We sell small kitchen appliances in mainland Europe and have no electric kettle of our own in the middle price range.
We need a cordless jug kettle: filled at the tap, boiled on a powered base, lifted off to pour.

1. Boils up to 1.7 L. The user can read the level while filling, from 0.5 L to the maximum.
2. Boils a full load from 20 °C in under 5.5 minutes on 230 V, drawing no more than 10 A.
3. Shows that it is on. Switches itself off at the boil, and also if started empty.
4. Goes back on its base at any angle, from either hand.
5. Fits a shelf 260 mm high and 250 mm deep, spout to handle. Empty, with its base, it weighs under 1.3 kg.
6. At least 30 mm of finger room at the middle of the grip. The handle takes a full jug snatched up at one and a half times its weight. Grip, lid button and switch can be touched at the boil.
7. One finger, at no more than 12 N, opens the lid. It swings up by itself to at least 70 degrees and stays there. The mouth is at least 65 mm across.
8. Loose scale over 0.3 mm stays out of the cup, and whatever stops it comes out for cleaning without tools.
9. Stands on a 10 degree slope, full or empty.
10. Lasts 10,000 boils and lid openings, in steam and splashes.
11. Meets EN 60335-1 and EN 60335-2-15, earthed, with a CEE 7/7 plug. The cord is no longer than 0.8 m and takes a 60 N pull.
12. Volume is 200,000 a year. Cost matters, but it must not look or feel like the cheapest on the shelf.

We press, draw, cast, weld, machine and polish metals, and mould plastics and rubber. Our suppliers cover glass, ceramics, tube, wire, electronics, heating parts, fasteners and cords.

## Design

**1. What the brief comes to in watts and newtons**

- Heat: 1.7 kg x 4.19 kJ/kgK x 80 K = 570 kJ. At 2,200 W that takes 259 s, or 4.3 minutes before losses. The current is 2,200 / 230 = 9.6 A, just under the limit.
- Lifting: 1.7 kg of water and about 0.9 kg of jug weigh 26 N. With the snatch I design for 40 N at the grip.

**2. A wide steel jug that narrows upward**

The jug is 160 mm across at its hem and about 101 mm at the shoulder. The 1.7 L mark is 158 mm above the worktop, and the kettle is 236 mm high. A straight jug 130 mm across needs 130 mm of water depth. That lifts the mark by about 27 mm and the kettle to 263 mm, over the shelf limit.

A 4 mm borosilicate glass wall of this shape weighs about 0.75 kg, against 0.33 kg for 0.5 mm steel, and takes the kettle to about 1.5 kg. A plastic jug is light, but it looks cheap and needs a gasket round the hot floor. So the shell is 0.5 mm stainless 304, with the floor welded in.

A slotted steel strip inside the back marks 0.5, 1, 1.5 and 1.7 L. It is read through the open mouth, so no window pierces the wall.

**3. Heat from under the floor**

An element in the water must be covered: 15 mm of depth is already 0.3 L, and scale grows on the coil. I put a 10 mm tubular element under the floor instead, on a 50 mm radius. Steel 0.5 mm thick carries little heat sideways, so a 2 mm aluminium plate, 120 mm across, lies between them. All three are brazed together.

**4. A round coupling and one bought control**

A keyed plug would fix the angle, so the contacts are a centre pin and rings. The control is bought with its coupling, two dry-boil discs, steam disc and switch. It sits on three studs under the heater plate, and a fourth stud takes the earth. A clear lever on its trip arm moves 10 degrees. Its tip lies 65 mm from the pivot, so it travels about 11 mm. A neon lamp in its root lights it.

**5. Steam down a tube, spills out at the spout**

The steam disc is under the floor. An 8 mm steel tube brings steam to it from 208.5 mm up. The spout's lip is at 204 mm, so an overfilled jug spills there before water enters the tube. A silicone grommet seals the tube in the floor. A duct in the bottom cover leads steam and condensate out past the wiring.

**6. Outlet, filter and drain**

The outlet is 32 mm square, and its lower edge is about 12 mm above the 1.7 L mark. A moulded frame with 0.2 mm mesh snaps into it and pulls out by a fin. The spout is welded over the outlet. A 2 mm hole at 126 mm drains the spout back into the jug.

**7. A steel strut inside a plastic grip**

The hand's force runs through a bowed 12 x 1.5 mm stainless tube. Its top is screwed under a bracket that is welded to the shell. Its foot sits in a socket in the plastic spine, which is tied down at the jug's bottom.

If the top carried everything, the tube's screw hole would see 40 N x 79 mm = 3.2 N·m. The 72 mm³ left there gives 44 N/mm², far below the yield of 304. Two polypropylene (PP) shells round the tube make a grip of 25 x 27 mm that insulates the hand.

**8. A lid that gets past its own latch**

A torsion spring at the hinge keeps the lid open, but gives only about 1 N at the button (estimate), and the finger is pressing the lid down. A stronger one would throw the lid harder against its open stop. So a sprung plunger stands on the collar's ledge and lifts only over the first 3.5 mm. About 6 N there gives 6 x 92 / 57 = 10 N at the button.

The latch reaches up to 1.8 mm under the ledge. The lid's front swings out about 1 mm as it rises, and may grow another 1 mm when hot. The latch therefore draws back 4 mm.

**9. How each family is made at 200,000 a year**

- Shell: deep drawn in four stages with anneals, then trimmed and pierced. It widens steadily toward its open hem, so the punch comes out.
- Spout, floor, lid skin: blanked and drawn, without undercuts.
- Bracket, level strip, trim band, heater plate: stamped, and bent where needed.
- Strut and steam tube: cut from stock tube. The strut gets one bend of over six diameters.
- Plastic parts: injection moulded with walls of about 2 mm and draft. PP serves for handle and lid, flame-retardant PP round the live parts, acetal for latch and plunger, flame-retardant nylon for the cord clamp, clear polycarbonate for the lever.
- Grommet, lid seal, feet: compression moulded.
- Springs: coiled from stainless wire.

**10. Bought parts**

Element, control, lamp, base connector, cord with plug, cord guard, filter mesh, hinge pin, spring sleeve, studs, nuts, washers, earth lug, leads and 2.9 mm thread-forming screws.

**11. Order of assembly**

1. Lay connector, cord, clamp and trim band in the base. Screw it shut and push in the feet.
2. Fix the studs in the heater plate, then braze plate and element to the floor.
3. Weld spout, bracket, level strip and floor to the shell. Test for leaks and brush.
4. Snap in the collar, push the steam tube up with its grommet, and snap in the filter.
5. Fix the control on its studs and push on the leads.
6. Close the grip round the strut and set its foot in the spine. Hook the spine into the shell's notch and screw it to the bracket.
7. Snap in the lever with its lamp. Screw on the bottom cover.
8. Build the lid. Set the hinge spring, hold the latch back, and pin the lid on.
9. Clip on the handle cover, which shuts in the pin. Snap in the button over its spring.
10. Test earth, insulation, power and both cut-offs.

**12. Check against the brief**

1. Capacity: met. 1.7 L stands 46 mm below the lip. The level is marked, but the 8 mm steam tube stands in front of the strip and, seen straight on, hides the 7 mm slots below the maximum. Strip and slots must be widened past the tube on both sides, and reading them is to be tested. Above about 1.2 L water also stands in the spout, through the drain. Boiling without spitting is to be tested.
2. Time and current: 9.6 A, met at the element's rated power. The usual tolerance of +5 % would give 10.04 A, so the element must be ordered within +4 and -5 %, for 9.95 A at most. About 4.8 minutes with losses, or 5.1 at -5 %, to be tested.
3. Light and cut-offs: provided, and to be tested on every kettle.
4. Any angle: met, all contacts are round.
5. Size and mass: met, at 236 mm high, about 219 mm long and about 1.1 kg.
6. Handle:
   - Finger room: met, about 35 mm at the middle, but only about 19 mm at the grip's lower end.
   - Strength: to be tested. With the jug's weight on its axis, the bracket's plate alone would reach 40 N x 66 mm / (9.6 x 1.5² / 6) = 730 N/mm² at its two screw holes, far above the yield of soft 304. It relies on the spine to take most of that moment. The strut's foot, 145 mm below the bracket, does this by pressing the spine on the shell with 40 N x 66 mm / 145 mm = 18 N. The plate yields at about 0.75 N·m, so the share it keeps of the 2.6 N·m must be worked out, and its edges flanged if that is more. A handle that gives way spills boiling water, so before release the whole handle, with the bracket's weld on the thin shell, must hold 40 N on a jug at the boil.
   - Touch temperature: to be tested, above all on the bare foot of the strut.
7. Lid:
   - Angle: the open stop is at 81 degrees. Whether the spring always carries a wet lid there is to be tested.
   - Mouth: 77 mm across the collar, but missed with the lid open. The open lid leans over about 17 mm of its rear, which leaves about 60 mm front to back for anything lowered straight in. The lid's stop must move to about 85 degrees, which leaves about 66 mm.
   - Button force: about 7 to 8 N by estimate, to be tested.
8. Scale: met at the filter, which comes out by hand. Missed by the letter, since the drain bypasses the mesh and can pass flakes up to 2 mm. Before the tools are cut, the outlet and its filter must be extended down to the spout's foot, in place of the drain. They must narrow on the way and stay inside the spout, which is only about 21 mm wide at a height of 135 mm. The model still has the drain and the shorter outlet and filter. Whether the spout then empties through the mesh, and a full jug boils without spitting, is to be tested.
9. Slope: the feet give a tipping line 62 mm from the axis. With the empty kettle's centre of gravity about 110 mm up and 15 mm toward the handle, it tips at atan(47 / 110) = 23 degrees. Water lies on the axis, centred about 105 mm up, so a full jug is no worse. Met by estimate, to be tested.
10. Life: to be tested. The lid's hinge is the weak spot. By estimate each opening takes it to three quarters of its yield, and about 10 N on the rim of the open lid, forced back past its stop, begins to bend it. The part that yields first must be found and thickened before the tools are cut.
11. Standards and cord pull: to be tested. The cord is 0.7 m, met.
12. Volume: the processes suit it. Cost: not costed; parts and tools must be priced before release. Look and feel: brushed steel outside, for the buyer to judge on a sample.

design.py (build123d, millimetres) builds the pieces and their assembly, and ends with product, the parts list, where each made piece names the folder of its shop programs. Its other words: bodies: what moves as one, the first standing still; joins: how the copies of a body hold; joints: a tree, each at 0 in the pose drawn; after: joints that move first; holds_by: the pair that keeps a setting, or hand, or load; lifts_off: kept on by its weight, or free to be pulled out; stops: copies that meet at the end of a range; followers: pushed along until they touch; springs: their two ends; cables: drawn only; order: each copy with the way it comes from, and how far; show: about six seconds of the product at work; carries: the load of its use; yearly: how many are made in a year; spec: the ratings, loads, sizes and flows of such a product; aside: pushed off its place meanwhile. Part 1 of 2:

FILE: design.py
"""Cordless 1.7 litre stainless kettle. The spout points to +x, the handle to -x."""
from functools import cache
from math import asin, cos, degrees, exp, hypot, radians, sin, sqrt, tan

from build123d import *


SHEET, WALL = 0.5, 2.0  # stainless skins and mouldings
PILOT, CLEAR, BOSS = 2.3, 3.2, 6.0  # for 2.9 mm thread-forming screws

# Jug
HEM_Z, TOP_Z, HEM_R, SHOULDER = 23, 212, 80, 2.5
FLANK = Edge.make_three_point_arc((HEM_R, 0, HEM_Z), (72, 0, 122), (50.3, 0, TOP_Z))
SPOUT = [(110, 71), (135, 74.8), (160, 77), (180, 78.3), (194, 79.8), (202, 82), (208, 85)]  # z, x of its nose
SPOUT_Z, SPOUT_NOSE_R = 204, 9.5
MOUTH_R, COLLAR_R, COLLAR_BORE, COLLAR_Z, COLLAR_LEDGE, COLLAR_TOP = 43, 38.5, 41, 206.2, 207.7, 213.4
OUTLET_Z, OUTLET_W, OUTLET_CORNER, OUTLET_BAR, DRAIN_Z, DRAIN_D = 185, 32, 5, 2, 126, 2  # holes behind the spout
FILTER_DEPTH, FILTER_WALL, FILTER_FIN, MESH_Z, MESH_T = 4.8, 1.3, 14, -4, 0.2
LEVELS, TICK_W = (83, 111, 143, 158), 2  # 0.5, 1, 1.5 and 1.7 litres
STRIP_W, STRIP_FOOT, STRIP_KNEE, STRIP_BEND, STRIP_END = 14, 76, 186, 1, -40

# Heater and control
FLOOR_Z, FLOOR_STEP, FLOOR_LAP_Z = 55, 3, 50.5
SPREADER_R, SPREADER_T, ELEMENT_R, ELEMENT_D, ELEMENT_GAP, PIN_L = 60, 2, 50, 10, 40, 14
STEAM_X, STEAM_D, STEAM_Z, STEAM_TOP, GROMMET_HOLE = -46.5, 8, 45, SPOUT_Z + 4.5, 11  # an overfilled jug spills at the spout first
STUD_R, EARTH_STUD, WASHER_T, COVER_SCREW_R, COVER_Z, COVER_SEAT = 29, (0, 34), 0.8, 28, 19, 22
CONTROL_R, COUPLING_R, CHAMBER, CHAMBER_Z, ARM_Y = 21, 19, 9, (34, 50), 9.3
TAB_R, TAB_Z, TAB_ANGLES, EARTH_ANGLE = 28, (38, 31), (146, 214), 90

# Lever
LEVER_Z, LEVER_TIP, LEVER_D, SLOT_W, SLOT_Z = 40.5, -101.5, 12, 11, (26, 47.5)
PIVOT_X, LEVER_ROOT, ROOT_D, LEVER_SWING = -42, -62, 9.5, 10
BARB_AT, BARB_L, BARB_W, BARB_H = 6.5, 2, 3, 0.4  # on the lever's root

# Handle
SPINE = [(HEM_Z, 12.5, 3), (50, 15.5, 4), (90, 18.5, 5), (130, 20.6, 5), (172, 22.5, 5), (216, 24, 5)]  # z, half width, crown
BOW_X, BOW_Z, BOW_R, STRUT_D, TOP_SLOPE, FOOT_SLOPE = -49, 132.5, 74.5, 12, 35, 40
GRIP_ARC, GRIP_GAP, GRIP_W, GRIP_H, SEAM_R = 89.5, 0.6, 13.5, 12.5, 38
TOP_RUN, FOOT_RUN, SOCKET_D, SOCKET_DEPTH, STRUT_WALL = 19.5, 16.5, STRUT_D + 0.2, 6, 1.5  # the strut's straight ends
STRUT_SCREW, PILOT_DEPTH, GRIP_PEG, HOOKS, HOOK_L = 15.5, 14.5, 3, (7, 15), 4
BRACKET_Z, BRACKET_T, BRACKET_W, BRACKET_TAB, EAR_Y, EAR_R = 210, 1.5, 16, 28, 7.5, 2.9
TONGUE_W, TONGUE_END, WING_W, WING_L, WING_TURN = 12, 4, 7, 25, 10  # the bracket's tongue on the strut, and its wings on the shell
BRACKET_SCREWS, HEEL_SCREWS, HEEL_TOP = [(-66.2, -4), (-66.2, 4)], [(-69, -10), (-69, 10)], 33

# Lid
CROWN_Z, DOME_R, RIDGE_W, LID_R, LID_TAIL, TAIL_R, RIM_W, LID_GAP = 231.6, 79, 19, 49.5, 3.5, 30, 2.8, 0.6
BUTTON_A, BUTTON_B, BUTTON_Z, DISH_R, SURROUND, SURROUND_Z = 13.3, 8.6, 235.8, 65, 2.1, 232.4
CARRIER_T, TRAY_Z, TRAY_R, ARM_H, ARM_W, SEAL_Z = 2, 199, 38, 4.5, 22, 211.2
SEAL_STRETCH, SEAL_LIP, LIP_ROOM, BEAD_Z = 0.6, 0.5, 0.9, 210.4  # the seal's stretch on the radius, its lip, the groove over it and the bead under it
SKIN_EDGE, SKIN_TABS, SKIN_TAB_W, SKIN_TAB_L = 1.5, (-90, 0, 90), 6, 5.8
HINGE_X, HINGE_Z, PIN_D, SPRING_SLOT, LID_SWING = -57, 220.5, 2, 4.1, 81
BUTTRESS_X, BUTTRESS_PITCH, ARCH = -43, 5.4, 38  # carry the open lid's stop to the hinge
LATCH_T, LATCH_TIP, NOSE_L, NOSE_W, NOSE_H, RAMP_FOOT, TRAVEL = 3, 40, 5, 9, 4, 4.5, 4
LID_SCREWS, LID_HOLE, CUP_Z, CATCH_Z, SKIRT_Z, STEM_D = [(-10, 0), (10, 0)], 1.5, 216, 222.5, 229, 3.5
SPRING_D, SPRING_WIRE, SPRING_L, SEAT_X = 6.5, 0.5, 16.5, -33
PLUNGER_R, PLUNGER_TURN, PLUNGER_D, STROKE, TOE_R, TOE_W, TOE_H = 29.8, 25, 6.3, 3.5, 39.3, 3.4, 2.2
POP_D, POP_Z, POP_L = 4.2, 206, 16.5  # the pop-up spring
COIL_R, COIL_WIRE, COIL_PITCH, COIL_TURNS, LEGS, LEG_HOLE_D, SLEEVE = 4, 1, 1.03, 6.5, (13, 7.5), 1.8, (6, 8)

# Base; the cord leaves along its own +x
BASE_R, BASE_Z, BASE_TURN, BAND_Z, BAND_H, FOOT_H, FOOT_R, FOOT_D = 79.5, 18, 92, 4.5, 11, 2.3, 71.5, 9
BAND_T, BAND_BEND, BAND_TAB, FOOT_STEM, BASE_SCREW_R, BASE_SEAT = 0.4, 0.5, 2.5, 4, 58, 5
POST_R, POST_Z, CONNECTOR_R, CONNECTOR_Z, CONNECTOR_TABS = 14, 31.5, 20, 7, (-9, 0, 9)
DRAINS, WEEPS, PEGS = [(0, -30), (0, 30)], [(-40, 0), (-10, 0)], [(0, -17), (0, 17)]
CORD_D, CORD_Z, CORD_GAP, CLAMP_X, CLAMP_Z, CLAMP_Y = 6.5, 9.5, 12, 56, 11.3, 8


def around(r, angle, z=0.0):
    return Vector(r * cos(radians(angle)), r * sin(radians(angle)), z)


def ring(r, first, count=3):
    return [tuple(around(r, first + 360 / count * k))[:2] for k in range(count)]


def flank(z, off=0.0):
    """The shell's radius at height z, off outside its outer face."""
    return FLANK.arc_center.X + sqrt((FLANK.radius + off) ** 2 - (z - FLANK.arc_center.Z) ** 2)


def lean(z):
    return degrees(asin((z - FLANK.arc_center.Z) / FLANK.radius))


def rising(angle):
    return Vector(cos(radians(angle)), 0, sin(radians(angle)))


# Places that follow from the sizes
UP = (Align.CENTER, Align.CENTER, Align.MIN)
OUTLET = Plane((flank(OUTLET_Z), 0, OUTLET_Z), (0, 1, 0), rising(lean(OUTLET_Z)))
HEATER_Z, LATCH_TOP, LEDGE_Z, RIM_Z, DECK_Z = FLOOR_Z - SPREADER_T, COLLAR_Z - 0.25, HEM_Z - 0.1, TOP_Z + 0.4, TRAY_Z + WALL
STUDS, COVER_SCREWS, BASE_SCREWS, FEET = ring(STUD_R, 0), ring(COVER_SCREW_R, 60), ring(BASE_SCREW_R, 60), ring(FOOT_R, 30, 6)
CLAMP_SCREWS = [(CLAMP_X, -CLAMP_Y), (CLAMP_X, CLAMP_Y)]
ELEMENT_ENDS = [Plane(around(ELEMENT_R, 180 - side * ELEMENT_GAP, HEATER_Z - ELEMENT_D / 2), z_dir=around(1, 180 - side * (ELEMENT_GAP - 90))) for side in (1, -1)]
BOW_TOP, BOW_FOOT = [Vector(BOW_X, 0, BOW_Z) + rising(angle) * BOW_R for angle in (90 + TOP_SLOPE, 270 - FOOT_SLOPE)]
NECK, FOOT_WAY = Plane(BOW_TOP, rising(TOP_SLOPE), rising(90 + TOP_SLOPE)), rising(180 - FOOT_SLOPE)
SOCKET = Plane(BOW_FOOT - FOOT_WAY * FOOT_RUN, (0, 1, 0), FOOT_WAY)
GRIP = Pos(BOW_X, 0, BOW_Z) * Rot(90, 0, 90 + TOP_SLOPE + GRIP_GAP + GRIP_ARC / 2)
HEAD = [  # the handle's head: x, z, slope, half width, height above and below, flare of the cover
    (BOW_TOP.X, BOW_TOP.Z, TOP_SLOPE, 16, 15, 15.5, 0), (-81, 201, 29, 16, 16, 15.5, 0), (-70, 208, 19, 16, 15.5, 18.5, 0),
    (-60, 211.5, 8, 16.3, 15.5, 24, 0), (-51, TOP_Z, 0, 16.5, 17.5, 30, 2), (-42, TOP_Z, 0, 16.5, 13, 35, 10)]
TAB_LEAN, BRACKET_X = lean(BRACKET_Z - 2 - BRACKET_TAB / 2), -flank(BRACKET_Z - BRACKET_T, 2 * BRACKET_T + 0.2)
TONGUE_RUN = (BRACKET_Z - BRACKET_T - NECK.from_local_coords((0, 0, STRUT_D / 2 - BRACKET_T)).Z) / NECK.x_dir.Z  # where the tongue leaves its bend
TONGUE_X = NECK.from_local_coords((TONGUE_RUN, 0, STRUT_D / 2 - BRACKET_T)).X
COIL_Y, PLUNGER = -COIL_PITCH * COIL_TURNS / 2, Rot(0, 0, PLUNGER_TURN) * Pos(PLUNGER_R, 0, 0)
STRIP_OFF = -1.5 * SHEET - STRIP_W ** 2 / (8 * flank(STRIP_KNEE))  # its edges lie on the shell
STRIP_Z = STRIP_KNEE + (STRIP_BEND + SHEET / 2) * (1 - sin(radians(lean(STRIP_KNEE))))
LEG_HOLE, LEG_SEAT = (HINGE_X - COIL_R + (LEG_HOLE_D - COIL_WIRE) / 2, COIL_Y), HINGE_X + COIL_R + COIL_WIRE / 2
BAND_END = degrees(asin((CORD_GAP / 2 + BAND_BEND) / (BASE_R - BAND_T - BAND_BEND)))


@cache
def jug(off=0.0, top=TOP_Z + 10, corner=0.0):
    """The solid within the shell's outer face, grown by off."""
    with BuildPart() as p:
        with BuildSketch(Plane.XZ) as s:
            with BuildLine():
                low, mid, high = [(flank(z, off), z) for z in (HEM_Z - 5, 120, top)]
                ThreePointArc(low, mid, high)
                Polyline(high, (0, top), (0, low[1]), low)
            make_face()
            if corner:
                fillet(s.vertices().group_by(Axis.Y)[-1].sort_by(Axis.X)[-1], corner)
        revolve(axis=Axis.Z)
    return p.part.rotate(Axis.Z, 90)


def turned(points):
    """A solid of revolution about z from corners (radius, height), or (radius, height, fillet)."""
    with BuildPart() as p:
        with BuildSketch(Plane.XZ) as s:
            Polygon(*[corner[:2] for corner in points], align=None)
            for r, z, radius in (corner for corner in points if len(corner) == 3):
                fillet(s.vertices().sort_by_distance((r, z))[0], radius)
        revolve(axis=Axis.Z)
    return p.part


def prism(points, half):
    """A side outline (x, z), half wide to each side."""
    with BuildPart() as p:
        with BuildSketch(Plane.XZ):
            Polygon(*points, align=None)
        extrude(amount=half, both=True)
    return p.part


def post(d, root, tip, draft=0.7):
    """A drafted boss or hole, d across at its tip."""
    return turned([(0, root), (d / 2 + abs(tip - root) * tan(radians(draft)), root), (d / 2, tip), (0, tip)])


def drill(d, depth):
    return turned([(0, 0), (d / 2, 0), (d / 2, -depth), (0, -depth - 0.3 * d)])


def lever_slot(low=SLOT_Z[0], grow=0.0):
    with BuildPart() as p:
        with BuildSketch(Plane.YZ.offset(-HEM_R)):
            with Locations((0, (low + SLOT_Z[1]) / 2)):
                SlotOverall(SLOT_Z[1] - low + 2 * grow, SLOT_W + 2 * grow, rotation=90)
        extrude(amount=16, both=True)
    return p.part


# ---------------------------------------------------------------- vessel

def make_shell():
    with BuildPart() as p:
        add(jug(0, TOP_Z, SHOULDER))
        add(jug(-SHEET, TOP_Z - SHEET, SHOULDER - SHEET), mode=Mode.SUBTRACT)
        split(bisect_by=Plane.XY.offset(HEM_Z))
        with Locations((0, 0, TOP_Z)):
            Cylinder(MOUTH_R, 4, mode=Mode.SUBTRACT)
        with BuildSketch(OUTLET):
            RectangleRounded(OUTLET_W, OUTLET_W, OUTLET_CORNER)
            Rectangle(OUTLET_BAR, OUTLET_W, mode=Mode.SUBTRACT)
        extrude(amount=5, both=True, mode=Mode.SUBTRACT)
        with Locations(Plane.YZ.offset(flank(DRAIN_Z)).location * Pos(0, DRAIN_Z)):
            Cylinder(DRAIN_D / 2, 6, mode=Mode.SUBTRACT)
        add(lever_slot(low=0), mode=Mode.SUBTRACT)  # for the lever and the spine's heel
    return p.part


@cache
def spout_form(inset=0.0, reach=31):
    """Parabolic sections along the spout's nose line."""
    sections = []
    for z, nose in SPOUT:
        points = []
        for y in (reach * k / 6 for k in range(-6, 7)):
            normal = Vector(SPOUT_NOSE_R, y).normalized()
            points.append(Vector(nose - y * y / (2 * SPOUT_NOSE_R), y, z) - normal * inset)
        curve = Edge.make_spline(points, parameters=list(range(13)))
        sections.append(Wire([curve, Edge.make_line(points[-1], points[0])]))
    return Solid.make_loft(sections)


def make_spout():
    with BuildPart() as p:
        add(spout_form())
        split(bisect_by=Plane.XY.offset(SPOUT_Z), keep=Keep.BOTTOM)
        add(spout_form(SHEET), mode=Mode.SUBTRACT)
        with BuildSketch(Plane.XZ):  # trimmed where its sides meet the shell
            with BuildLine():
                edge = Spline([(SPOUT_NOSE_R + sqrt(SPOUT_NOSE_R ** 2 + flank(z) ** 2 - 2 * SPOUT_NOSE_R * (nose - 2.4 * SHEET)), z) for z, nose in SPOUT])
                Polyline(edge @ 1, (0, 220), (0, 100), edge @ 0)
            make_face()
        extrude(amount=50, both=True, mode=Mode.SUBTRACT)
    return p.part


def outlet_plug(inset, low, high, draft=0.0):
    """The outlet's outline less inset, from low to high along its normal."""
    with BuildPart() as p:
        with BuildSketch(Plane.XY.offset(low)):
            RectangleRounded(OUTLET_W - 2 * inset, OUTLET_W - 2 * inset, OUTLET_CORNER - inset)
        extrude(amount=high - low, taper=draft)
    return p.part


def mesh_sheet():
    return outlet_plug(FILTER_WALL / 2, MESH_Z, MESH_Z + MESH_T)


def make_mesh():  # its weave is drawn ten times coarser
    with BuildPart() as p:
        add(mesh_sheet())
        with BuildSketch():
            with GridLocations(3, 3, 9, 9):
                Rectangle(2, 2)
        extrude(amount=-FILTER_DEPTH, mode=Mode.SUBTRACT)
    return p.part


def make_filter():  # lies flat in the outlet; its side bars spring in when it is pulled by the fin
    edge = OUTLET_W / 2
    catch = -edge ** 2 / (2 * flank(OUTLET_Z))
    with BuildPart() as p:
        with BuildSketch(Plane.XY.offset(-FILTER_DEPTH)):  # two pads bear on the shell
            RectangleRounded(OUTLET_W - 2 * OUTLET_CORNER - 1, OUTLET_W + 3, 1)
        extrude(amount=FILTER_DEPTH, taper=1)
        add(OUTLET.to_local_coords(jug(-SHEET)), mode=Mode.INTERSECT)
        add(outlet_plug(0.1, -FILTER_DEPTH, catch + 1, 1))
        for side in (-1, 1):  # barbs, sloped both ways
            add(prism([(side * (edge + x), catch + z) for x, z in ((-1.5, -0.2), (-0.15, -0.2), (0.5, 0.55), (0.5, 0.9), (-0.5, 2.8), (-1.5, 2.8))], 2))
        add(outlet_plug(FILTER_WALL + 0.1, -FILTER_DEPTH, 3, -1), mode=Mode.SUBTRACT)
        with BuildSketch(Plane.XY.offset(MESH_Z)):  # the fin
            Rectangle(1.6, OUTLET_W - FILTER_WALL)
        extrude(amount=-MESH_Z - FILTER_FIN, taper=1)
        fillet(p.edges().filter_by(Axis.X).group_by(Axis.Z)[0], 5)
        add(mesh_sheet(), mode=Mode.SUBTRACT)
    return p.part


def tick(z):
    return STRIP_W - (3 if z == LEVELS[-1] else 7)


def make_level_strip():  # welded inside the back; its slots mark the levels, the longest the maximum, and its top stays the steam tube
    with BuildPart() as p:
        with BuildSketch(Plane.XZ):
            with BuildLine():
                back = ThreePointArc(*[(-flank(z, STRIP_OFF), z) for z in (STRIP_FOOT, LEVELS[1], STRIP_KNEE)])
                knee = JernArc(back @ 1, back % 1, STRIP_BEND + SHEET / 2, lean(STRIP_KNEE) - 90)
                Line(knee @ 1, (STRIP_END, (knee @ 1).Y))
            trace(line_width=SHEET)
        extrude(amount=STRIP_W / 2, both=True)
        with Locations((STEAM_X, 0, STRIP_Z)):
            Cylinder(STEAM_D / 2 + 0.15, 4, mode=Mode.SUBTRACT)
        for z in LEVELS:
            with BuildSketch(Plane((-flank(z, STRIP_OFF), 0, z), (0, 1, 0), rising(-lean(z)))):
                SlotOverall(tick(z), TICK_W)
            extrude(amount=1, both=True, mode=Mode.SUBTRACT)
    return p.part


def make_collar():  # snaps into the mouth; the latch catches under its ledge, the plunger stands on it, and the seal lies in its cone
    r, skirt = MOUTH_R, COLLAR_BORE + 1.25
    return turned([(COLLAR_R, COLLAR_Z), (skirt - 0.1, COLLAR_Z), (skirt, STEAM_TOP), (r + 0.6, TOP_Z - 1.1), (r + 0.6, TOP_Z - SHEET - 0.05), (r, TOP_Z - SHEET - 0.05), (r, TOP_Z),
                   (r + 1.8, TOP_Z), (r + 1.8, COLLAR_TOP), (r - 0.4, COLLAR_TOP), (COLLAR_BORE + 0.5, TOP_Z), (COLLAR_BORE, COLLAR_LEDGE, 0.3), (COLLAR_R, COLLAR_LEDGE)])  # the bore flares with the lid's swing


@cache
def floor_form(off=0.0):
    """The solid under the floor, grown by off."""
    top, low, shift = FLOOR_Z + FLOOR_STEP + off, HEM_Z - 1, off * tan(radians(15))
    with BuildPart() as p:
        with BuildSketch(Plane.XZ) as s:
            Polygon((0, low), *[(flank(z, off - 2 * SHEET), z) for z in (low, FLOOR_LAP_Z, top)], (SPREADER_R + 9 - shift, top),
                    (SPREADER_R + 4 - shift, FLOOR_Z + off), (0, FLOOR_Z + off), align=None)
            fillet(s.vertices().group_by(Axis.Y)[-1], 2 + off)
            fillet(s.vertices().filter_by_position(Axis.X, SPREADER_R, SPREADER_R + 5), 2.5 - off)
        revolve(axis=Axis.Z)
    return p.part


def make_floor():  # its skirt ends flush with the shell's hem, which sets its height; the two notches set its turn
    with BuildPart() as p:
        add(floor_form(SHEET))
        add(floor_form(), mode=Mode.SUBTRACT)
        split(bisect_by=Plane.XY.offset(HEM_Z))
        add(lever_slot(low=0), mode=Mode.SUBTRACT)
        with Locations((STEAM_X, 0, FLOOR_Z)):
            Cylinder(GROMMET_HOLE / 2, 4, mode=Mode.SUBTRACT)
    return p.part


def make_spreader():
    with BuildPart() as p:
        with BuildSketch():
            Circle(SPREADER_R)
            with Locations((STEAM_X, 0)):
                Circle(GROMMET_HOLE / 2 + 3, mode=Mode.SUBTRACT)
            with Locations(*STUDS, EARTH_STUD):
                Circle(1.5, mode=Mode.SUBTRACT)
        extrude(amount=SPREADER_T)
    return p.part


def make_grommet():  # goes in from below, on the tube; the control traps its flange and seals against it
    bore, neck, low = STEAM_D / 2 - 0.25, GROMMET_HOLE / 2 + 0.1, CHAMBER_Z[1] - FLOOR_Z - 0.6
    return turned([(bore + 0.5, low), (neck + 0.6, low), (neck + 2, -2), (neck + 2, 0), (neck, 0), (neck, SHEET), (neck + 0.7, SHEET), (neck + 0.7, 1), (bore + 1.2, 3.5),
                   (bore + 0.5, 3.5), (bore, 2.5), (bore, low + 1)])


def make_steam_tube():
    with BuildPart() as p:
        Cylinder(STEAM_D / 2, STEAM_TOP - STEAM_Z, align=UP)
        Hole(STEAM_D / 2 - SHEET)
    return p.part


def screw_wells(places, floor, seat):
    """Cups that sink the screw heads into an underside at floor: what to add, and what to take away."""
    cups = [Pos(*at) * post(10.4, floor + 1, seat + WALL) for at in places]
    bores = [Pos(*at) * (post(6.6, floor - 1, seat) + post(CLEAR, seat - 1, seat + WALL + 1, 0)) for at in places]
    return cups, bores

def make_bottom_cover():
    inner, deck, hub = HEM_R - 2.6, COVER_Z + WALL, COUPLING_R + 0.3
    with BuildPart() as p:
        add(turned([(hub, COVER_Z), (66, COVER_Z), (66.3, BASE_Z), (67.7, BASE_Z), (68, COVER_Z), (HEM_R - 0.1, COVER_Z, 2), (HEM_R, LEDGE_Z),
                    (HEM_R - 1.25, LEDGE_Z), (HEM_R - 1.45, HEM_Z + 3), (inner + 0.1, HEM_Z + 3), (inner, deck, 0.5),
                    (hub + 1.6, deck, 0.5), (hub + 1.4, COVER_SEAT + WALL), (hub + 0.1, COVER_SEAT + WALL)]))  # a dam round the coupling
        with Locations((0, 0, COVER_Z)), PolarLocations(67, 6):  # gaps in the standing ring let spills run off
            Box(12, 30, 2, align=(Align.CENTER, Align.CENTER, Align.MAX), mode=Mode.SUBTRACT)
        with Locations((-HEM_R, 0, LEDGE_Z)):  # passes the spine's heel
            Box(8, SLOT_W, 4, align=UP, mode=Mode.SUBTRACT)
        cups, bores = screw_wells(COVER_SCREWS + HEEL_SCREWS, COVER_Z, COVER_SEAT)
        add(cups)
        add(bores, mode=Mode.SUBTRACT)
        with Locations((STEAM_X, 0)):  # this duct takes the control's nozzle, and leads steam and water out past the wiring
            add(post(STEAM_D + 3, deck, CHAMBER_Z[0] - 0.3))
            add(post(STEAM_D + 0.3, COVER_Z - 1, CHAMBER_Z[0]), mode=Mode.SUBTRACT)
        with Locations((-60, 0, COVER_Z)), GridLocations(0, 6, 1, 3):  # drain what gets in at the lever
            Cylinder(1.5, 6, mode=Mode.SUBTRACT)
    return p.part

# ---------------------------------------------------------------- handle

@cache
def panel(wall=0.0):
    """The crowned spine, lofted up the shell's back."""
    sections = []
    for z, half, crown in SPINE:
        edge = flank(z, 1.3 - wall)
        spread = degrees(asin((half - wall) / edge))
        a, b, c, d = [around(r, 180 + side * spread, z) for r, side in ((edge, -1), (edge - 8, -1), (edge - 8, 1), (edge, 1))]
        sections.append(Wire([Edge.make_three_point_arc(d, (-flank(z, crown - wall), 0, z), a), *Wire.make_polygon([a, b, c, d], close=False).edges()]))
    return Solid.make_loft(sections)


@cache
def head(wall=0.0, flared=False):
    """The handle's head, lofted from the grip to the lid; with wall, the room inside it."""
    sections = []
    for x, z, slope, half, above, below, flare in HEAD:
        flare, points = flare * flared, []
        for t in (radians(a) for a in range(0, 360, 20)):
            high = (below if cos(t) > 0 and not flared else above) - wall
            points.append((0, (half + flare - wall) * sin(t), -high * cos(t) * (1 - min(flare / 4, 0.75) * sin(t) ** 2)))
        curve = Edge.make_spline(points, periodic=True, parameters=list(range(19)))
        sections.append(Wire([Pos(x, 0, z) * Rot(0, -slope, 0) * curve]))
    with BuildPart() as p:
        add(Solid.make_loft(sections))
        add(NECK * Pos(wall + 0.05, 0, 0) * Rot(0, 90, 0) * turned([(0, 0), (25, 0.7), (25, -5), (0, -5)]), mode=Mode.SUBTRACT)
        if not wall:
            fillet(p.faces().filter_by(GeomType.CONE)[0].edges() & p.faces().sort_by(SortBy.AREA)[-1].edges(), 1.2)
    return p.part


@cache
def over_seam(drop=0.0):
    """All that lies above the seam between spine and handle cover."""
    slope, level = tan(radians(TOP_SLOPE)), TOP_Z - drop
    knee = BOW_TOP.X + (TOP_Z - BOW_TOP.Z) / slope
    with BuildPart() as p:
        with BuildSketch(Plane.XZ) as s:
            Polygon((knee - 90, level - 90 * slope), (knee, level), (0, level), (0, 300), (knee - 90, 300), align=None)
            fillet(s.vertices().sort_by_distance((knee, level))[0], SEAM_R)
        extrude(amount=60, both=True)
    return p.part


def strut_seat(start=-5, end=TOP_RUN + 4):
    return NECK * Pos((start + end) / 2, 0, 0) * Solid.make_cylinder(STRUT_D / 2, end - start, Plane.YZ.offset((start - end) / 2))


def socket_core():
    """Hollows the strut's socket from the back, before it is drilled."""
    return (Pos(SOCKET.origin) * Rot(0, 90, 0) * post(8.8, 8, -12)) & (SOCKET * post(STRUT_D - 0.5, -15, 15, 0))


def heel():
    """Reaches through the shell's notch."""
    (x, y), seat, r = HEEL_SCREWS[1], COVER_SEAT + WALL, BOSS / 2
    with BuildPart() as p:
        with BuildSketch(Plane((x - r, 0, seat), (0, 1, 0), rising(1))):
            with BuildLine():
                Polyline((0, -1), (y + r, -1), (y + r, HEEL_TOP - seat), (y - r, HEEL_TOP - seat), (y - r, 4.4), (0, 4.4))
                mirror(about=Plane.YZ)
            make_face()
        extrude(amount=BOSS, taper=1.5)
        with BuildSketch(Plane.XZ):
            Polygon((-HEM_R - 1.7, seat - 1), (x, seat - 1), (x, seat + 4.5), (-HEM_R - 1.7, seat + 4.7), align=None)
        extrude(amount=SLOT_W / 2 - 0.3, both=True)
        split(bisect_by=Plane.XY.offset(seat))
    return p.part


def make_spine(drilled=True):
    with BuildPart() as p:
        add(panel())
        add(head())
        fillet(p.edges(Select.NEW).sort_by(Axis.X)[:2], 5)
        with BuildSketch(SOCKET.offset(SOCKET_DEPTH)):
            Circle(STRUT_D / 2 + 1.8)
        with BuildSketch(Plane((-flank(SOCKET.origin.Z, 1), 0, SOCKET.origin.Z + 1.5), (0, 1, 0), (-1, 0, 0))):
            Ellipse(11, 13)
        loft()
        add([jug(), panel(WALL), head(WALL), over_seam()], mode=Mode.SUBTRACT)
        add(jug(0.9) & prism([(-90, 0), (-70, 0), (-70, SLOT_Z[1]), (-90, SLOT_Z[1])], 9.8), mode=Mode.SUBTRACT)  # gutters, open at the foot
        with BuildPart():  # a hood on the shell sheds water into them, past the lever's notch
            add(lever_slot(low=0, grow=1.2))
            add(panel(0.6), mode=Mode.INTERSECT)
            add(jug(), mode=Mode.SUBTRACT)
        with BuildPart():  # bosses for bracket and strut
            add([Pos(*at) * post(BOSS, 185, BRACKET_Z) for at in BRACKET_SCREWS])
            with BuildSketch(Plane.XY.offset(180)):
                with Locations((NECK.from_local_coords((STRUT_SCREW, 0, -8)).X, 0)):
                    SlotOverall(11, BOSS - 0.4)
            extrude(amount=22, taper=0.7)
            add(head(WALL / 2), mode=Mode.INTERSECT)
        add([Pos(*at) * post(PILOT - 0.2, BRACKET_Z, BRACKET_Z - 16, 0.5) for at in BRACKET_SCREWS], mode=Mode.SUBTRACT)
        if drilled:  # the slanted pilot and socket
            add([NECK * Pos(STRUT_SCREW, 0, 0) * drill(PILOT, PILOT_DEPTH), SOCKET * Pos(0, 0, SOCKET_DEPTH + 1) * drill(SOCKET_D, SOCKET_DEPTH + 1.5)], mode=Mode.SUBTRACT)
        add([strut_seat(), socket_core()], mode=Mode.SUBTRACT)
        with BuildSketch(Plane.YZ.offset(-HEM_R)):
            Polygon((-20, HEM_Z + 0.35), (0, HEM_Z + 0.05), (20, HEM_Z + 0.35), (0, 0), align=None)
        extrude(amount=10, both=True, mode=Mode.SUBTRACT)
        add(heel())
        add([lever_slot(), *[Pos(*at) * post(PILOT - 0.1, COVER_SEAT + WALL, HEEL_TOP, 0.5) for at in HEEL_SCREWS]], mode=Mode.SUBTRACT)
    return p.part


def hook_rooms(start=-5):
    """The room above the cover's hooks, for the edges of the bracket's tongue."""
    edge, low, rooms = TONGUE_W / 2 + 0.1, STRUT_D / 2 - 0.05, []
    for side in (-1, 1):
        with BuildPart() as p:
            with BuildSketch(Plane(BOW_TOP + NECK.x_dir * start, (0, 1, 0), NECK.x_dir)):
                Polygon(*[(side * (edge + y), low + z) for y, z in ((-1.5, 0), (0, 0), (0, 2), (-0.8, 3.2), (-1.5, 3.2))][::side], align=None)
            extrude(amount=TOP_RUN - start)
        rooms.append(p.part)
    return rooms


def make_handle_cover():
    r = STRUT_D / 2
    with BuildPart() as p:
        add(head(flared=True))
        add(over_seam(-0.08), mode=Mode.INTERSECT)
        add([head(WALL - 0.3), lid_plan(LID_GAP)], mode=Mode.SUBTRACT)
        split(bisect_by=Plane.YZ.offset(-45.5), keep=Keep.BOTTOM)
        with BuildPart():  # four legs, whose square hooks snap under the bracket's tongue
            with BuildSketch(NECK.offset(r - 2.4)):
                with Locations(*[(s, side * (TONGUE_W / 2 + 0.3)) for s in HOOKS for side in (-1, 1)]):
                    Rectangle(HOOK_L, 1.7)
            extrude(amount=14, taper=-0.5)
            add(head(1), mode=Mode.INTERSECT)
            with BuildSketch(Plane(BOW_TOP, (0, 1, 0), NECK.x_dir)):
                Polygon((1 - TONGUE_W / 2, r), (-TONGUE_W / 2 - 0.5, r - 2.6), (TONGUE_W / 2 + 0.5, r - 2.6), (TONGUE_W / 2 - 1, r), align=None)
            extrude(amount=TOP_RUN, mode=Mode.SUBTRACT)
        with BuildPart():  # an arch under the place where the open lid stops
            with BuildSketch(NECK):
                with Locations((ARCH, 0)):
                    Rectangle(1.1, 40)
            extrude(amount=18, taper=-0.5)
            add(head(1), mode=Mode.INTERSECT)
            add(head(WALL + 3), mode=Mode.SUBTRACT)
        with BuildPart():  # and a rib that stands on the bracket there
            with BuildSketch(NECK.offset(-6)):
                with Locations((ARCH, 0)):
                    Rectangle(10, 0.9, align=(Align.MAX, Align.CENTER))
            extrude(amount=24, taper=-0.5)
            add(head(1), mode=Mode.INTERSECT)
            split(bisect_by=Plane.XY.offset(BRACKET_Z + BRACKET_T))
        add([strut_seat(), *hook_rooms()], mode=Mode.SUBTRACT)
    return p.part


def make_strut():
    top, foot = BOW_TOP + NECK.x_dir * TOP_RUN, SOCKET.origin
    with BuildPart() as p:
        with BuildLine() as path:
            Line(top, BOW_TOP)
            ThreePointArc(BOW_TOP, (BOW_X - BOW_R, 0, BOW_Z), BOW_FOOT)
            Line(BOW_FOOT, foot)
        with BuildSketch(Plane(top, (0, 1, 0), NECK.x_dir)):
            Circle(STRUT_D / 2)
            Circle(STRUT_D / 2 - STRUT_WALL, mode=Mode.SUBTRACT)
        sweep(path=path.line)
        with Locations(NECK.location * Pos(STRUT_SCREW, 0, 0)):
            Cylinder(CLEAR / 2, 2 * STRUT_D, mode=Mode.SUBTRACT)
        with Locations(GRIP * Pos(BOW_R, 0, 0)):  # takes the grip's pegs
            Cylinder(GRIP_PEG / 2, 2 * STRUT_D, mode=Mode.SUBTRACT)
    return p.part


def grip_form(wall=0.0):
    """Half the grip, less wall; it bows round its own z."""
    half = GRIP_ARC / 2 - degrees(wall / BOW_R)
    with BuildPart() as p:
        with BuildSketch(Plane.XZ.rotated((0, 0, -60))):
            with Locations((BOW_R, 0)):
                Ellipse(GRIP_H - wall, GRIP_W - wall, rotation=180)
        revolve(axis=Axis.Z, revolution_arc=120)
        for side in (-1, 1):
            split(bisect_by=Plane((0, 0, 0), z_dir=around(1, side * (half - 90), -0.02)))
    return p.part


def make_grip_shell():
    """One of two like halves, welded round the strut."""
    with BuildPart() as p:
        add(grip_form())
        fillet([f.outer_wire().edge() for f in p.faces().filter_by(GeomType.PLANE)], 2)
        add(grip_form(WALL), mode=Mode.SUBTRACT)
        with BuildPart():  # ribs that saddle the strut
            with BuildSketch():
                with PolarLocations(BOW_R, 3, -GRIP_ARC / 4, 3 * GRIP_ARC / 4):
                    Rectangle(30, 1.1)
                with Locations((BOW_R, 0)):  # braces the peg
                    Rectangle(1.1, 14)
            extrude(amount=GRIP_W, taper=-0.6)
            add(grip_form(WALL / 2), mode=Mode.INTERSECT)
        Torus(BOW_R, STRUT_D / 2, rotation=(0, 0, 180), mode=Mode.SUBTRACT)
        with Locations((BOW_R, 0, 0)):
            add(post(GRIP_PEG - 0.2, GRIP_W - 1, STRUT_D / 2 - 2))
        split(bisect_by=Plane.XY)
        for side, mode in ((1, Mode.ADD), (-1, Mode.SUBTRACT)):  # tongues and grooves for the weld
            with BuildSketch(Plane.XZ.rotated((0, 0, side * 2))):
                with Locations((BOW_R, 0)), GridLocations(2 * GRIP_H - WALL, 0, 2, 1):
                    Rectangle(0.8, 1.2)
            revolve(axis=Axis((0, 0, 0), (0, 0, side)), revolution_arc=GRIP_ARC / 2 - 5, mode=mode)
    return p.part


def bracket_side():
    """The edge of the bracket's plate, from its ear back to its tongue."""
    front, back = HINGE_X - EAR_R - BRACKET_T, BRACKET_SCREWS[0][0] - 4
    return [(front, EAR_Y - BRACKET_T - 0.5), (front, BRACKET_W / 2), (back, BRACKET_W / 2), (TONGUE_X + 2, TONGUE_W / 2), (TONGUE_X, TONGUE_W / 2)]


def make_bracket():  # welded to the shell; carries spine and hinge, and its tongue holds the strut down
    t, flat, neck = BRACKET_T, EAR_Y - BRACKET_T, EAR_Y - BRACKET_T - 0.5
    knee = Pos(BRACKET_X, 0, BRACKET_Z - t)
    tab = knee * Rot(0, TAB_LEAN, 0) * Pos(1.5 * t, 0, -BRACKET_TAB)
    with BuildPart() as p:
        with BuildSketch(Plane.XY.offset(BRACKET_Z)):
            with BuildLine():
                Polyline((BRACKET_X, 0), (BRACKET_X, neck), (HINGE_X + EAR_R, neck), (HINGE_X + EAR_R, flat), (HINGE_X - EAR_R, flat), (HINGE_X - EAR_R, neck), *bracket_side(), (TONGUE_X, 0))
                mirror(about=Plane.XZ)
            make_face()
            with Locations(*BRACKET_SCREWS):
                Circle(CLEAR / 2, mode=Mode.SUBTRACT)
            with Locations(LEG_HOLE):
                Circle(LEG_HOLE_D / 2, mode=Mode.SUBTRACT)
        extrude(amount=t)
        for x, wide, way, angle in ((BRACKET_X, 2 * neck, 1, 90 + TAB_LEAN), (TONGUE_X, TONGUE_W, -1, TOP_SLOPE)):
            with BuildSketch(Plane.YZ.offset(x)):
                with Locations((0, BRACKET_Z + t / 2)):
                    Rectangle(wide, t)
            revolve(axis=Axis((x, 0, BRACKET_Z - t), (0, way, 0)), revolution_arc=angle)
        with BuildSketch(NECK.offset(STRUT_D / 2)):
            with Locations((TONGUE_END, 0)):
                Rectangle(TONGUE_RUN - TONGUE_END, TONGUE_W, align=(Align.MIN, Align.CENTER))
            with Locations((STRUT_SCREW, 0)):
                Circle(CLEAR / 2, mode=Mode.SUBTRACT)
        extrude(amount=t)
        with Locations(tab):
            Box(t, 2 * neck, BRACKET_TAB, align=UP)
        with BuildSketch(Plane(tab)):  # the wings follow the shell
            with BuildLine():
                fold = JernArc((0, neck), (0, 1), 1.5 * t, -WING_TURN)
                Line(fold @ 1, fold @ 1 + fold % 1 * WING_W)
            trace(line_width=t)
            mirror(about=Plane.XZ)
        extrude(amount=WING_L)
        with BuildPart() as ear:
            with BuildSketch(Plane.XZ.offset(-flat)):
                with Locations((HINGE_X, BRACKET_Z + t / 2)):
                    Rectangle(2 * EAR_R, t)
            revolve(axis=Axis((0, flat, BRACKET_Z + 2 * t), (1, 0, 0)), revolution_arc=90)
            with BuildSketch(Plane.XZ.offset(-EAR_Y)):
                with Locations((HINGE_X, HINGE_Z)):
                    Rectangle(2 * EAR_R, HINGE_Z - BRACKET_Z - 2 * t, align=(Align.CENTER, Align.MAX))
                    Circle(EAR_R)
                    Circle(PIN_D / 2 + 0.1, mode=Mode.SUBTRACT)
            extrude(amount=-t)
        mirror(ear.part, about=Plane.XZ)
    return p.part


# ---------------------------------------------------------------- lid

def dome(x, y):
    """Height of the lid: a dome, with a ridge that runs back to the handle."""
    sag = lambda r: r * r / (2 * DOME_R) + r ** 4 / (8 * DOME_R ** 3)
    ridge = sag(x) * exp(-abs(y / RIDGE_W) ** 3) if x < 0 else 0
    return CROWN_Z - sag(hypot(x, y)) + ridge


@cache
def under_dome(depth=0.0):
    """All that lies deeper than depth under the lid's outer face."""
    def point(x, y):
        normal = Vector(dome(x - 0.5, y) - dome(x + 0.5, y), dome(x, y - 0.5) - dome(x, y + 0.5), 1).normalized()
        return Vector(x, y, dome(x, y)) - normal * depth
    ribs = [Edge.make_spline([point(x, y) for y in range(-57, 58, 6)], parameters=list(range(20))) for x in range(-60, 61, 10)]
    return Solid.extrude(Shell.make_loft([Wire([rib]) for rib in ribs]).face(), (0, 0, -90))


@cache
def lid_plan(grow=0.0, tail=LID_TAIL):
    """The lid's egg-shaped outline, as a tall prism."""
    back = LID_R + tail - TAIL_R
    c = (LID_R - TAIL_R) / back
    s, big, small = sqrt(1 - c * c), LID_R + grow, TAIL_R + grow
    with BuildPart() as p:
        with BuildSketch(Plane.XY.offset(190)):
            with BuildLine():
                front = ThreePointArc((-big * c, big * s), (big, 0), (-big * c, -big * s))
                tail = ThreePointArc((-back - small * c, -small * s), (-back - small, 0), (-back - small * c, small * s))
                Line(front @ 1, tail @ 0)
                Line(tail @ 1, front @ 0)
            make_face()
        extrude(amount=60)
    return p.part


def oval(grow, low, high, draft=0.0):
    """The button's outline, grown by grow at height high and by draft more at height low."""
    with BuildPart() as p:
        for z, g in ((low, grow + draft), (high, grow)):
            with BuildSketch(Plane.XY.offset(z)):
                Ellipse(BUTTON_A + g, BUTTON_B + g)
        loft()
    return p.part


@cache
def skin_form(inset=0.0):
    """The solid within the lid's skin, less inset; its edge is turned down."""
    with BuildPart() as p:
        add(lid_plan(-RIM_W - inset, 1.5))
        add(under_dome(inset), mode=Mode.INTERSECT)
        fillet(p.faces().sort_by(Axis.Z)[-1].edges(), SKIN_EDGE - inset)
    return p.part


def tab_rooms(inner, outer, wide):
    """Upright blocks at the skin's tabs, from inner to outer of its edge."""
    edge = LID_R - RIM_W
    block = prism([(edge + inner, TRAY_Z), (edge + outer, TRAY_Z), (edge + outer, CROWN_Z), (edge + inner, CROWN_Z)], wide / 2)
    return [block.rotate(Axis.Z, angle) for angle in SKIN_TABS]


def under_edge():
    """All that lies under the skin's edge, which is trimmed from the side."""
    rim = lid_plan(-RIM_W - SHEET, 1.5).faces().sort_by(Axis.Z)[0].outer_wire()
    points = sorted((p.X, dome(p.X, p.Y) - SKIN_EDGE) for p in (rim @ (k / 100) for k in range(100)) if p.Y > 0 and p.X < -20)
    with BuildPart() as p:
        with BuildSketch(Plane.XZ):
            with BuildLine():
                Spline(points)
                Polyline(points[-1], (60, points[-1][1]), (60, TRAY_Z), (-60, TRAY_Z), (-60, points[0][1]), points[0])
            make_face()
        extrude(amount=60, both=True)
    return p.part


def make_lid_skin(folded=True):  # its edge ends in the carrier's groove, and three tabs are folded under the carrier
    back = SHEET + CARRIER_T
    with BuildPart() as p:
        add(skin_form())
        add(skin_form(SHEET), mode=Mode.SUBTRACT)
        add([under_edge() - tab_rooms(-3, 1, SKIN_TAB_W), oval(LID_HOLE, CUP_Z, BUTTON_Z)], mode=Mode.SUBTRACT)
        split(bisect_by=Plane.XY.offset(dome(LID_R - RIM_W, 0) - SKIN_TAB_L))
        if folded:
            add([room & under_dome(back) for room in tab_rooms(-2.3, -0.2, SKIN_TAB_W)])
            add(under_dome(back + SHEET), mode=Mode.SUBTRACT)
    return p.part


def plunger_bore():
    return PLUNGER * post(PLUNGER_D + 0.25, DECK_Z, POP_Z + POP_L, 0.5)


def make_lid_carrier():
    with BuildPart() as p:
        add(lid_plan())
        add(under_dome(SHEET), mode=Mode.INTERSECT)
        add([under_dome(SHEET + CARRIER_T), oval(LID_HOLE, CUP_Z, BUTTON_Z)], mode=Mode.SUBTRACT)
        add(lid_plan(0.1 - RIM_W, 1.5) - lid_plan(-RIM_W - SKIN_EDGE, 1.5) - under_dome(SKIN_EDGE + 0.05), mode=Mode.SUBTRACT)  # groove for the skin's edge
        add(tab_rooms(-0.9, 0.2, SKIN_TAB_W + 0.4), mode=Mode.SUBTRACT)
        split(bisect_by=Plane.XY.offset(RIM_Z))
        with BuildSketch(Plane.XY.offset(CROWN_Z - SHEET - CARRIER_T + 0.3)):  # bear on the tray's buttresses
            with Locations((BUTTRESS_X, 0)), GridLocations(0, BUTTRESS_PITCH, 1, 3):
                Rectangle(6, 1.7, align=(Align.MAX, Align.CENTER))
        extrude(amount=-3.4, taper=0.5)
        with BuildPart():  # a slotted tube guides the plunger and seats its spring
            add(PLUNGER * post(PLUNGER_D + 2.7, CROWN_Z, DECK_Z + 0.8, 0.5))
            add(under_dome(SHEET + CARRIER_T / 2), mode=Mode.INTERSECT)
        add([plunger_bore(), toe_slot(PLUNGER_R)], mode=Mode.SUBTRACT)
    return p.part


def toe_slot(start):
    """Passes the plunger's toe, from the radius start outward."""
    with BuildPart() as p:
        with BuildSketch(Plane.XY.offset(COLLAR_LEDGE + TOE_H + 0.4)):
            with PolarLocations(start, 1, PLUNGER_TURN):
                Rectangle(TOE_R - start, TOE_W + 0.4, align=(Align.MIN, Align.CENTER))
        extrude(amount=-14, taper=-0.6)
    return p.part


def latch_window():
    return prism([(30, LATCH_TOP - NOSE_H - 0.1), (90, LATCH_TOP - NOSE_H - 0.1), (90, LATCH_TOP + 0.2), (30, LATCH_TOP + 0.2)], NOSE_W / 2 + 0.25)

def lip_groove():  # under the tray's flange: the seal's lip bends into it, and is not pinched when the hot lid has grown
    low, top = COLLAR_TOP - LIP_ROOM, COLLAR_TOP + LIP_ROOM
    return turned([(TRAY_R + 0.6, low), (MOUTH_R + 0.4, low), (MOUTH_R - 0.2, top), (TRAY_R + 1.2, top)])

def make_lid_tray():  # holds the latch and carries the hinge arm
    deck, rail, hub, step, lip = DECK_Z, LATCH_TOP - LATCH_T, 2.9, -MOUTH_R - 3, COLLAR_TOP
    rim, flange = MOUTH_R + 0.9, lip + LIP_ROOM + 1.4
    with BuildPart() as p:
        add(turned([(0, TRAY_Z), (TRAY_R - 2.3, TRAY_Z, 2.5), (TRAY_R - 0.6, BEAD_Z - 0.6), (TRAY_R - 0.05, BEAD_Z), (TRAY_R - 0.25, BEAD_Z + 0.3),  # a bead keeps the seal on
                    (TRAY_R, lip), (rim, lip), (rim, flange - 1), (rim - 1.1, flange), (TRAY_R, flange, 0.5),  # its flange's rim stops on the collar
                    (TRAY_R - 0.25, BUTTON_Z), (TRAY_R - 1.75, BUTTON_Z), (TRAY_R - WALL, lip), (TRAY_R - 3.4, deck, 0.5), (0, deck)]))
        with BuildSketch(Plane.XY.offset(lip + 1)):  # buttresses
            with Locations((LEG_SEAT + 1, 0)), GridLocations(0, BUTTRESS_PITCH, 1, 3):
                Rectangle(-TRAY_R - LEG_SEAT, 2.2, align=(Align.MIN, Align.CENTER))
        extrude(amount=CROWN_Z - lip, taper=0.6)
        add(prism([(LEG_SEAT, RIM_Z + ARM_H - 0.5), (step - 3.3, RIM_Z + ARM_H - 0.1), (BUTTRESS_X, CROWN_Z - 6), (BUTTRESS_X + 0.07, CROWN_Z), (LEG_SEAT, CROWN_Z)], EAR_Y), mode=Mode.SUBTRACT)
        add(under_dome(SHEET + CARRIER_T), mode=Mode.INTERSECT)
        add([latch_window(), toe_slot(PLUNGER_R + 4.5)], mode=Mode.SUBTRACT)
        with BuildSketch(Plane.XY.offset(deck)):
            with Locations((8.5, 0)), GridLocations(0, NOSE_W - 0.5, 1, 2):
                Rectangle(39, 1.2)
        extrude(amount=rail - deck)
        with BuildSketch(Plane.XY.offset(deck)):  # pocket for the latch spring
            with Locations((2.7 - TRAY_R, 0)):
                with GridLocations(0, SPRING_D + 1.7, 1, 2):
                    Rectangle(7, 1.3, align=(Align.MIN, Align.CENTER))
                with GridLocations(0, 3.2, 1, 2):
                    Rectangle(SEAT_X + TRAY_R - 2.7, 1.3, align=(Align.MIN, Align.CENTER))
        extrude(amount=7, taper=0.7)
        with BuildPart():  # hinge arm: a wide plate, a thicker middle, and two deep knuckles
            for half, high in ((ARM_W / 2, ARM_H - 1), (EAR_Y - 0.25, ARM_H)):
                add(prism([(LEG_SEAT, RIM_Z), (step, RIM_Z), (step + 0.6, lip), (-30, lip), (-30, RIM_Z + high), (LEG_SEAT + 0.04, RIM_Z + high)], half))
            with BuildSketch(Plane.XZ):
                with Locations((HINGE_X, HINGE_Z)):
                    Circle(hub)
                Polygon((HINGE_X - hub, HINGE_Z), (HINGE_X - hub + 0.4, RIM_Z + 3.5), (HINGE_X + 1, RIM_Z + 0.5), (LEG_SEAT + 1, RIM_Z + 0.5), (LEG_SEAT + 1, RIM_Z + ARM_H), (HINGE_X + 2.7, HINGE_Z + 1), align=None)
            extrude(amount=EAR_Y - 0.25, both=True)
            add(prism([(HINGE_X - 5, TOP_Z), (LEG_SEAT, TOP_Z), (LEG_SEAT + 0.14, TOP_Z + 15), (HINGE_X - 5, TOP_Z + 15)], SPRING_SLOT), mode=Mode.SUBTRACT)
            add(post(2 * TRAY_R - WALL, TRAY_Z, CROWN_Z, 0), mode=Mode.SUBTRACT)
            with Locations((HINGE_X, 0, HINGE_Z)):
                Cylinder(PIN_D / 2 + 0.1, 30, rotation=(90, 0, 0), mode=Mode.SUBTRACT)
        add(lip_groove(), mode=Mode.SUBTRACT)
        with Locations(*[(*at, TRAY_Z) for at in LID_SCREWS]):
            Cylinder(CLEAR / 2, 6, mode=Mode.SUBTRACT)
        with Locations((8 - TRAY_R, 0, TRAY_Z)), GridLocations(0, 20, 1, 2):  # condensate drains
            Cylinder(1.5, 6, mode=Mode.SUBTRACT)
    return p.part


def make_lid_seal():  # drawn as moulded; stretched on to the tray, it grips even when hot, and its lip bends on the collar's cone
    r, root, tip, lip = TRAY_R - SEAL_STRETCH, TRAY_R + 1.1, COLLAR_BORE + 1, SEAL_Z + 1.3
    return turned([(r - 0.2, SEAL_Z), (root - 0.5, SEAL_Z), (root, lip - SEAL_LIP), (tip - 0.35, lip - SEAL_LIP), (tip, lip), (root, lip), (root - 0.2, COLLAR_TOP), (r, COLLAR_TOP)])


def make_plunger():  # its toe stands on the collar and lifts the lid, against the finger on the button
    r, low, top, reach = PLUNGER_D / 2, DECK_Z + STROKE, POP_Z + POP_L - 0.3, TOE_R - PLUNGER_R
    with BuildPart() as p:
        add(turned([(0, low), (r, low), (r, top - 0.8), (r - 0.3, top), (0, top)]))
        add(prism([(0, low), (r + 1, low), (reach - 2.6, COLLAR_LEDGE), (reach, COLLAR_LEDGE), (reach, COLLAR_LEDGE + TOE_H), (0, COLLAR_LEDGE + TOE_H)], TOE_W / 2))
        add(plunger_well(), mode=Mode.SUBTRACT)
    return p.part


def plunger_well():
    return post(POP_D + 0.2, POP_Z + POP_L, POP_Z, 0.5)


def barb_windows():
    with BuildPart() as p:
        with Locations((0, 0, CATCH_Z)):
            Box(6.4, 40, 30, align=(Align.CENTER, Align.CENTER, Align.MAX))
        add(oval(0.33, 180, CATCH_Z + 1), mode=Mode.SUBTRACT)
    return p.part


def make_surround():
    with BuildPart() as p:
        add(oval(SURROUND, SKIRT_Z - 1, SURROUND_Z, 0.9))
        add(under_dome(), mode=Mode.SUBTRACT)
        add(oval(LID_HOLE - 0.05, CUP_Z - WALL, SURROUND_Z - 0.3, -0.2))  # cup that guides the button
        add(oval(0.56, CUP_Z, SURROUND_Z + 1, -0.19), mode=Mode.SUBTRACT)
        add(barb_windows(), mode=Mode.SUBTRACT)
        with Locations(*LID_SCREWS):  # bosses, whose ribs hold the latch down
            add(post(BOSS - 0.4, CUP_Z - WALL, DECK_Z))
        with BuildSketch(Plane.XY.offset(CUP_Z - WALL)):
            with Locations(*LID_SCREWS):
                Rectangle(1.5, 11)
        extrude(amount=LATCH_TOP + 0.2 - CUP_Z + WALL, taper=0.7)
        with Locations(*LID_SCREWS):
            add(post(PILOT - 0.1, DECK_Z, CUP_Z - WALL, 0.5), mode=Mode.SUBTRACT)
        with Locations((0, 0, CUP_Z)):
            Cylinder(STEM_D / 2 + 0.35, 6, mode=Mode.SUBTRACT)
    return p.part


def make_button():
    roof, toe, tip = CUP_Z + SPRING_L, CUP_Z + TRAVEL, LATCH_TOP + TRAVEL + 0.5
    with BuildPart() as p:
        add(oval(0, toe, BUTTON_Z, 0.24))
        fillet(p.edges().group_by(Axis.Z)[-1], 0.8)
        with Locations((0, 0, BUTTON_Z - 1 + DISH_R)):  # thumb dish
            Sphere(DISH_R, rotation=(90, 0, 0), mode=Mode.SUBTRACT)
        add(oval(-1.4, toe - 1, roof, 0.35), mode=Mode.SUBTRACT)
        for side in (-1, 1):  # the skirt runs on as two snap legs
            add(prism([(side * 3.5, toe - 1), (side * 20, toe - 1), (side * 20, SKIRT_Z), (side * 4, SKIRT_Z)], 20), mode=Mode.SUBTRACT)
            with BuildSketch(Plane.YZ):
                Polygon(*[(side * (BUTTON_B + y), z) for y, z in ((-0.4, toe), (0.2, toe), (1.1, CATCH_Z - 0.7), (1.1, CATCH_Z), (-0.4, CATCH_Z))], align=None)
            extrude(amount=2.2, both=True)
        with BuildPart():  # stem
            add(post(STEM_D, roof + 0.5, tip, 0.5))
            split(bisect_by=Plane((RAMP_FOOT, 0, LATCH_TOP), z_dir=(1, 0, 1)))
    return p.part


def make_latch():
    low, tail, shoulder = LATCH_TOP - LATCH_T, SEAT_X + SPRING_L, TRAY_R - 4  # the shoulder keeps it in the open tray
    with BuildPart() as p:
        with BuildSketch(Plane.XY.offset(low)):
            with BuildLine():
                Polyline((LATCH_TIP, 0), (LATCH_TIP, NOSE_W / 2), (shoulder, NOSE_W / 2), (shoulder, 6), (tail, 6), (tail, 2.2), (tail - 8.5, 1.8), (tail - 8.5, 0))
                mirror(about=Plane.XZ)
            make_face()
            with Locations(*[(x + TRAVEL / 2, y) for x, y in LID_SCREWS]):
                SlotCenterToCenter(TRAVEL + 0.4, BOSS + 0.1, mode=Mode.SUBTRACT)
        extrude(amount=LATCH_T)
        with Locations((LATCH_TIP, 0, low)):  # a deep nose, whose slope begins inside the collar's ledge
            Box(NOSE_L, NOSE_W, NOSE_H - LATCH_T, align=(Align.MAX, Align.CENTER, Align.MAX))
        chamfer(p.edges().group_by(Axis.X)[-1].sort_by(Axis.Z)[0], NOSE_H - 0.5)
        with BuildSketch(Plane.XY.offset(LATCH_TOP)):
            with Locations((RAMP_FOOT, 0)):
                Rectangle(7.2, 3.2, align=(Align.MAX, Align.CENTER))
        extrude(amount=6.5, taper=0.7)
        add(prism([(RAMP_FOOT, LATCH_TOP), (RAMP_FOOT, LATCH_TOP + 8), (RAMP_FOOT - 8, LATCH_TOP + 8)], 5), mode=Mode.SUBTRACT)
    return p.part


def make_spring(d, length):
    with BuildPart() as p:
        Cylinder(d / 2, length, align=UP)
        Hole(d / 2 - SPRING_WIRE)
    return p.part


@cache
def lid_spring_path():
    coil = Edge.make_helix(COIL_PITCH, COIL_PITCH * COIL_TURNS, COIL_R)
    coil = Plane((0, COIL_Y, 0), (-1, 0, 0), (0, 1, 0)) * coil
    return [Edge.make_line(coil @ 0 - Vector(0, 0, LEGS[0]), coil @ 0), coil, Edge.make_line(coil @ 1, coil @ 1 - Vector(0, 0, LEGS[1]))]


def make_lid_spring():
    path = Wire(lid_spring_path())
    with BuildPart() as p:
        with BuildSketch(Plane(path @ 0, z_dir=path % 0)):
            Circle(COIL_WIRE / 2)
        sweep(path=path, is_frenet=True)
    return p.part


# ---------------------------------------------------------------- switch

def lever_bore():
    """Takes the lamp and pipes its light; along the lever's own z, from its root."""
    return post(5.8, -1, LEVER_ROOT - LEVER_TIP + 2.5, 0.55)


def make_lever():
    length, r = LEVER_ROOT - LEVER_TIP, ROOT_D / 2
    with BuildPart() as p:
        with BuildSketch(Plane.XZ):
            with BuildLine():
                side = Polyline((0, length + LEVER_D / 2), (0, 0), (r, 0), (r, 20), (LEVER_D / 2, length))
                RadiusArc(side @ 0, side @ 1, LEVER_D / 2)
            make_face()
        revolve(axis=Axis.Z)
        with BuildPart():  # two barbs spread the trip arm's slit socket at its mouth, and snap into its windows
            add(turned([(0, BARB_AT - BARB_L), (r - 0.1, BARB_AT - BARB_L), (r + BARB_H, BARB_AT - 0.5), (r + BARB_H, BARB_AT), (0, BARB_AT)]))
            Box(BARB_W, 2 * ROOT_D, length, mode=Mode.INTERSECT)
        add(lever_bore(), mode=Mode.SUBTRACT)
    return p.part
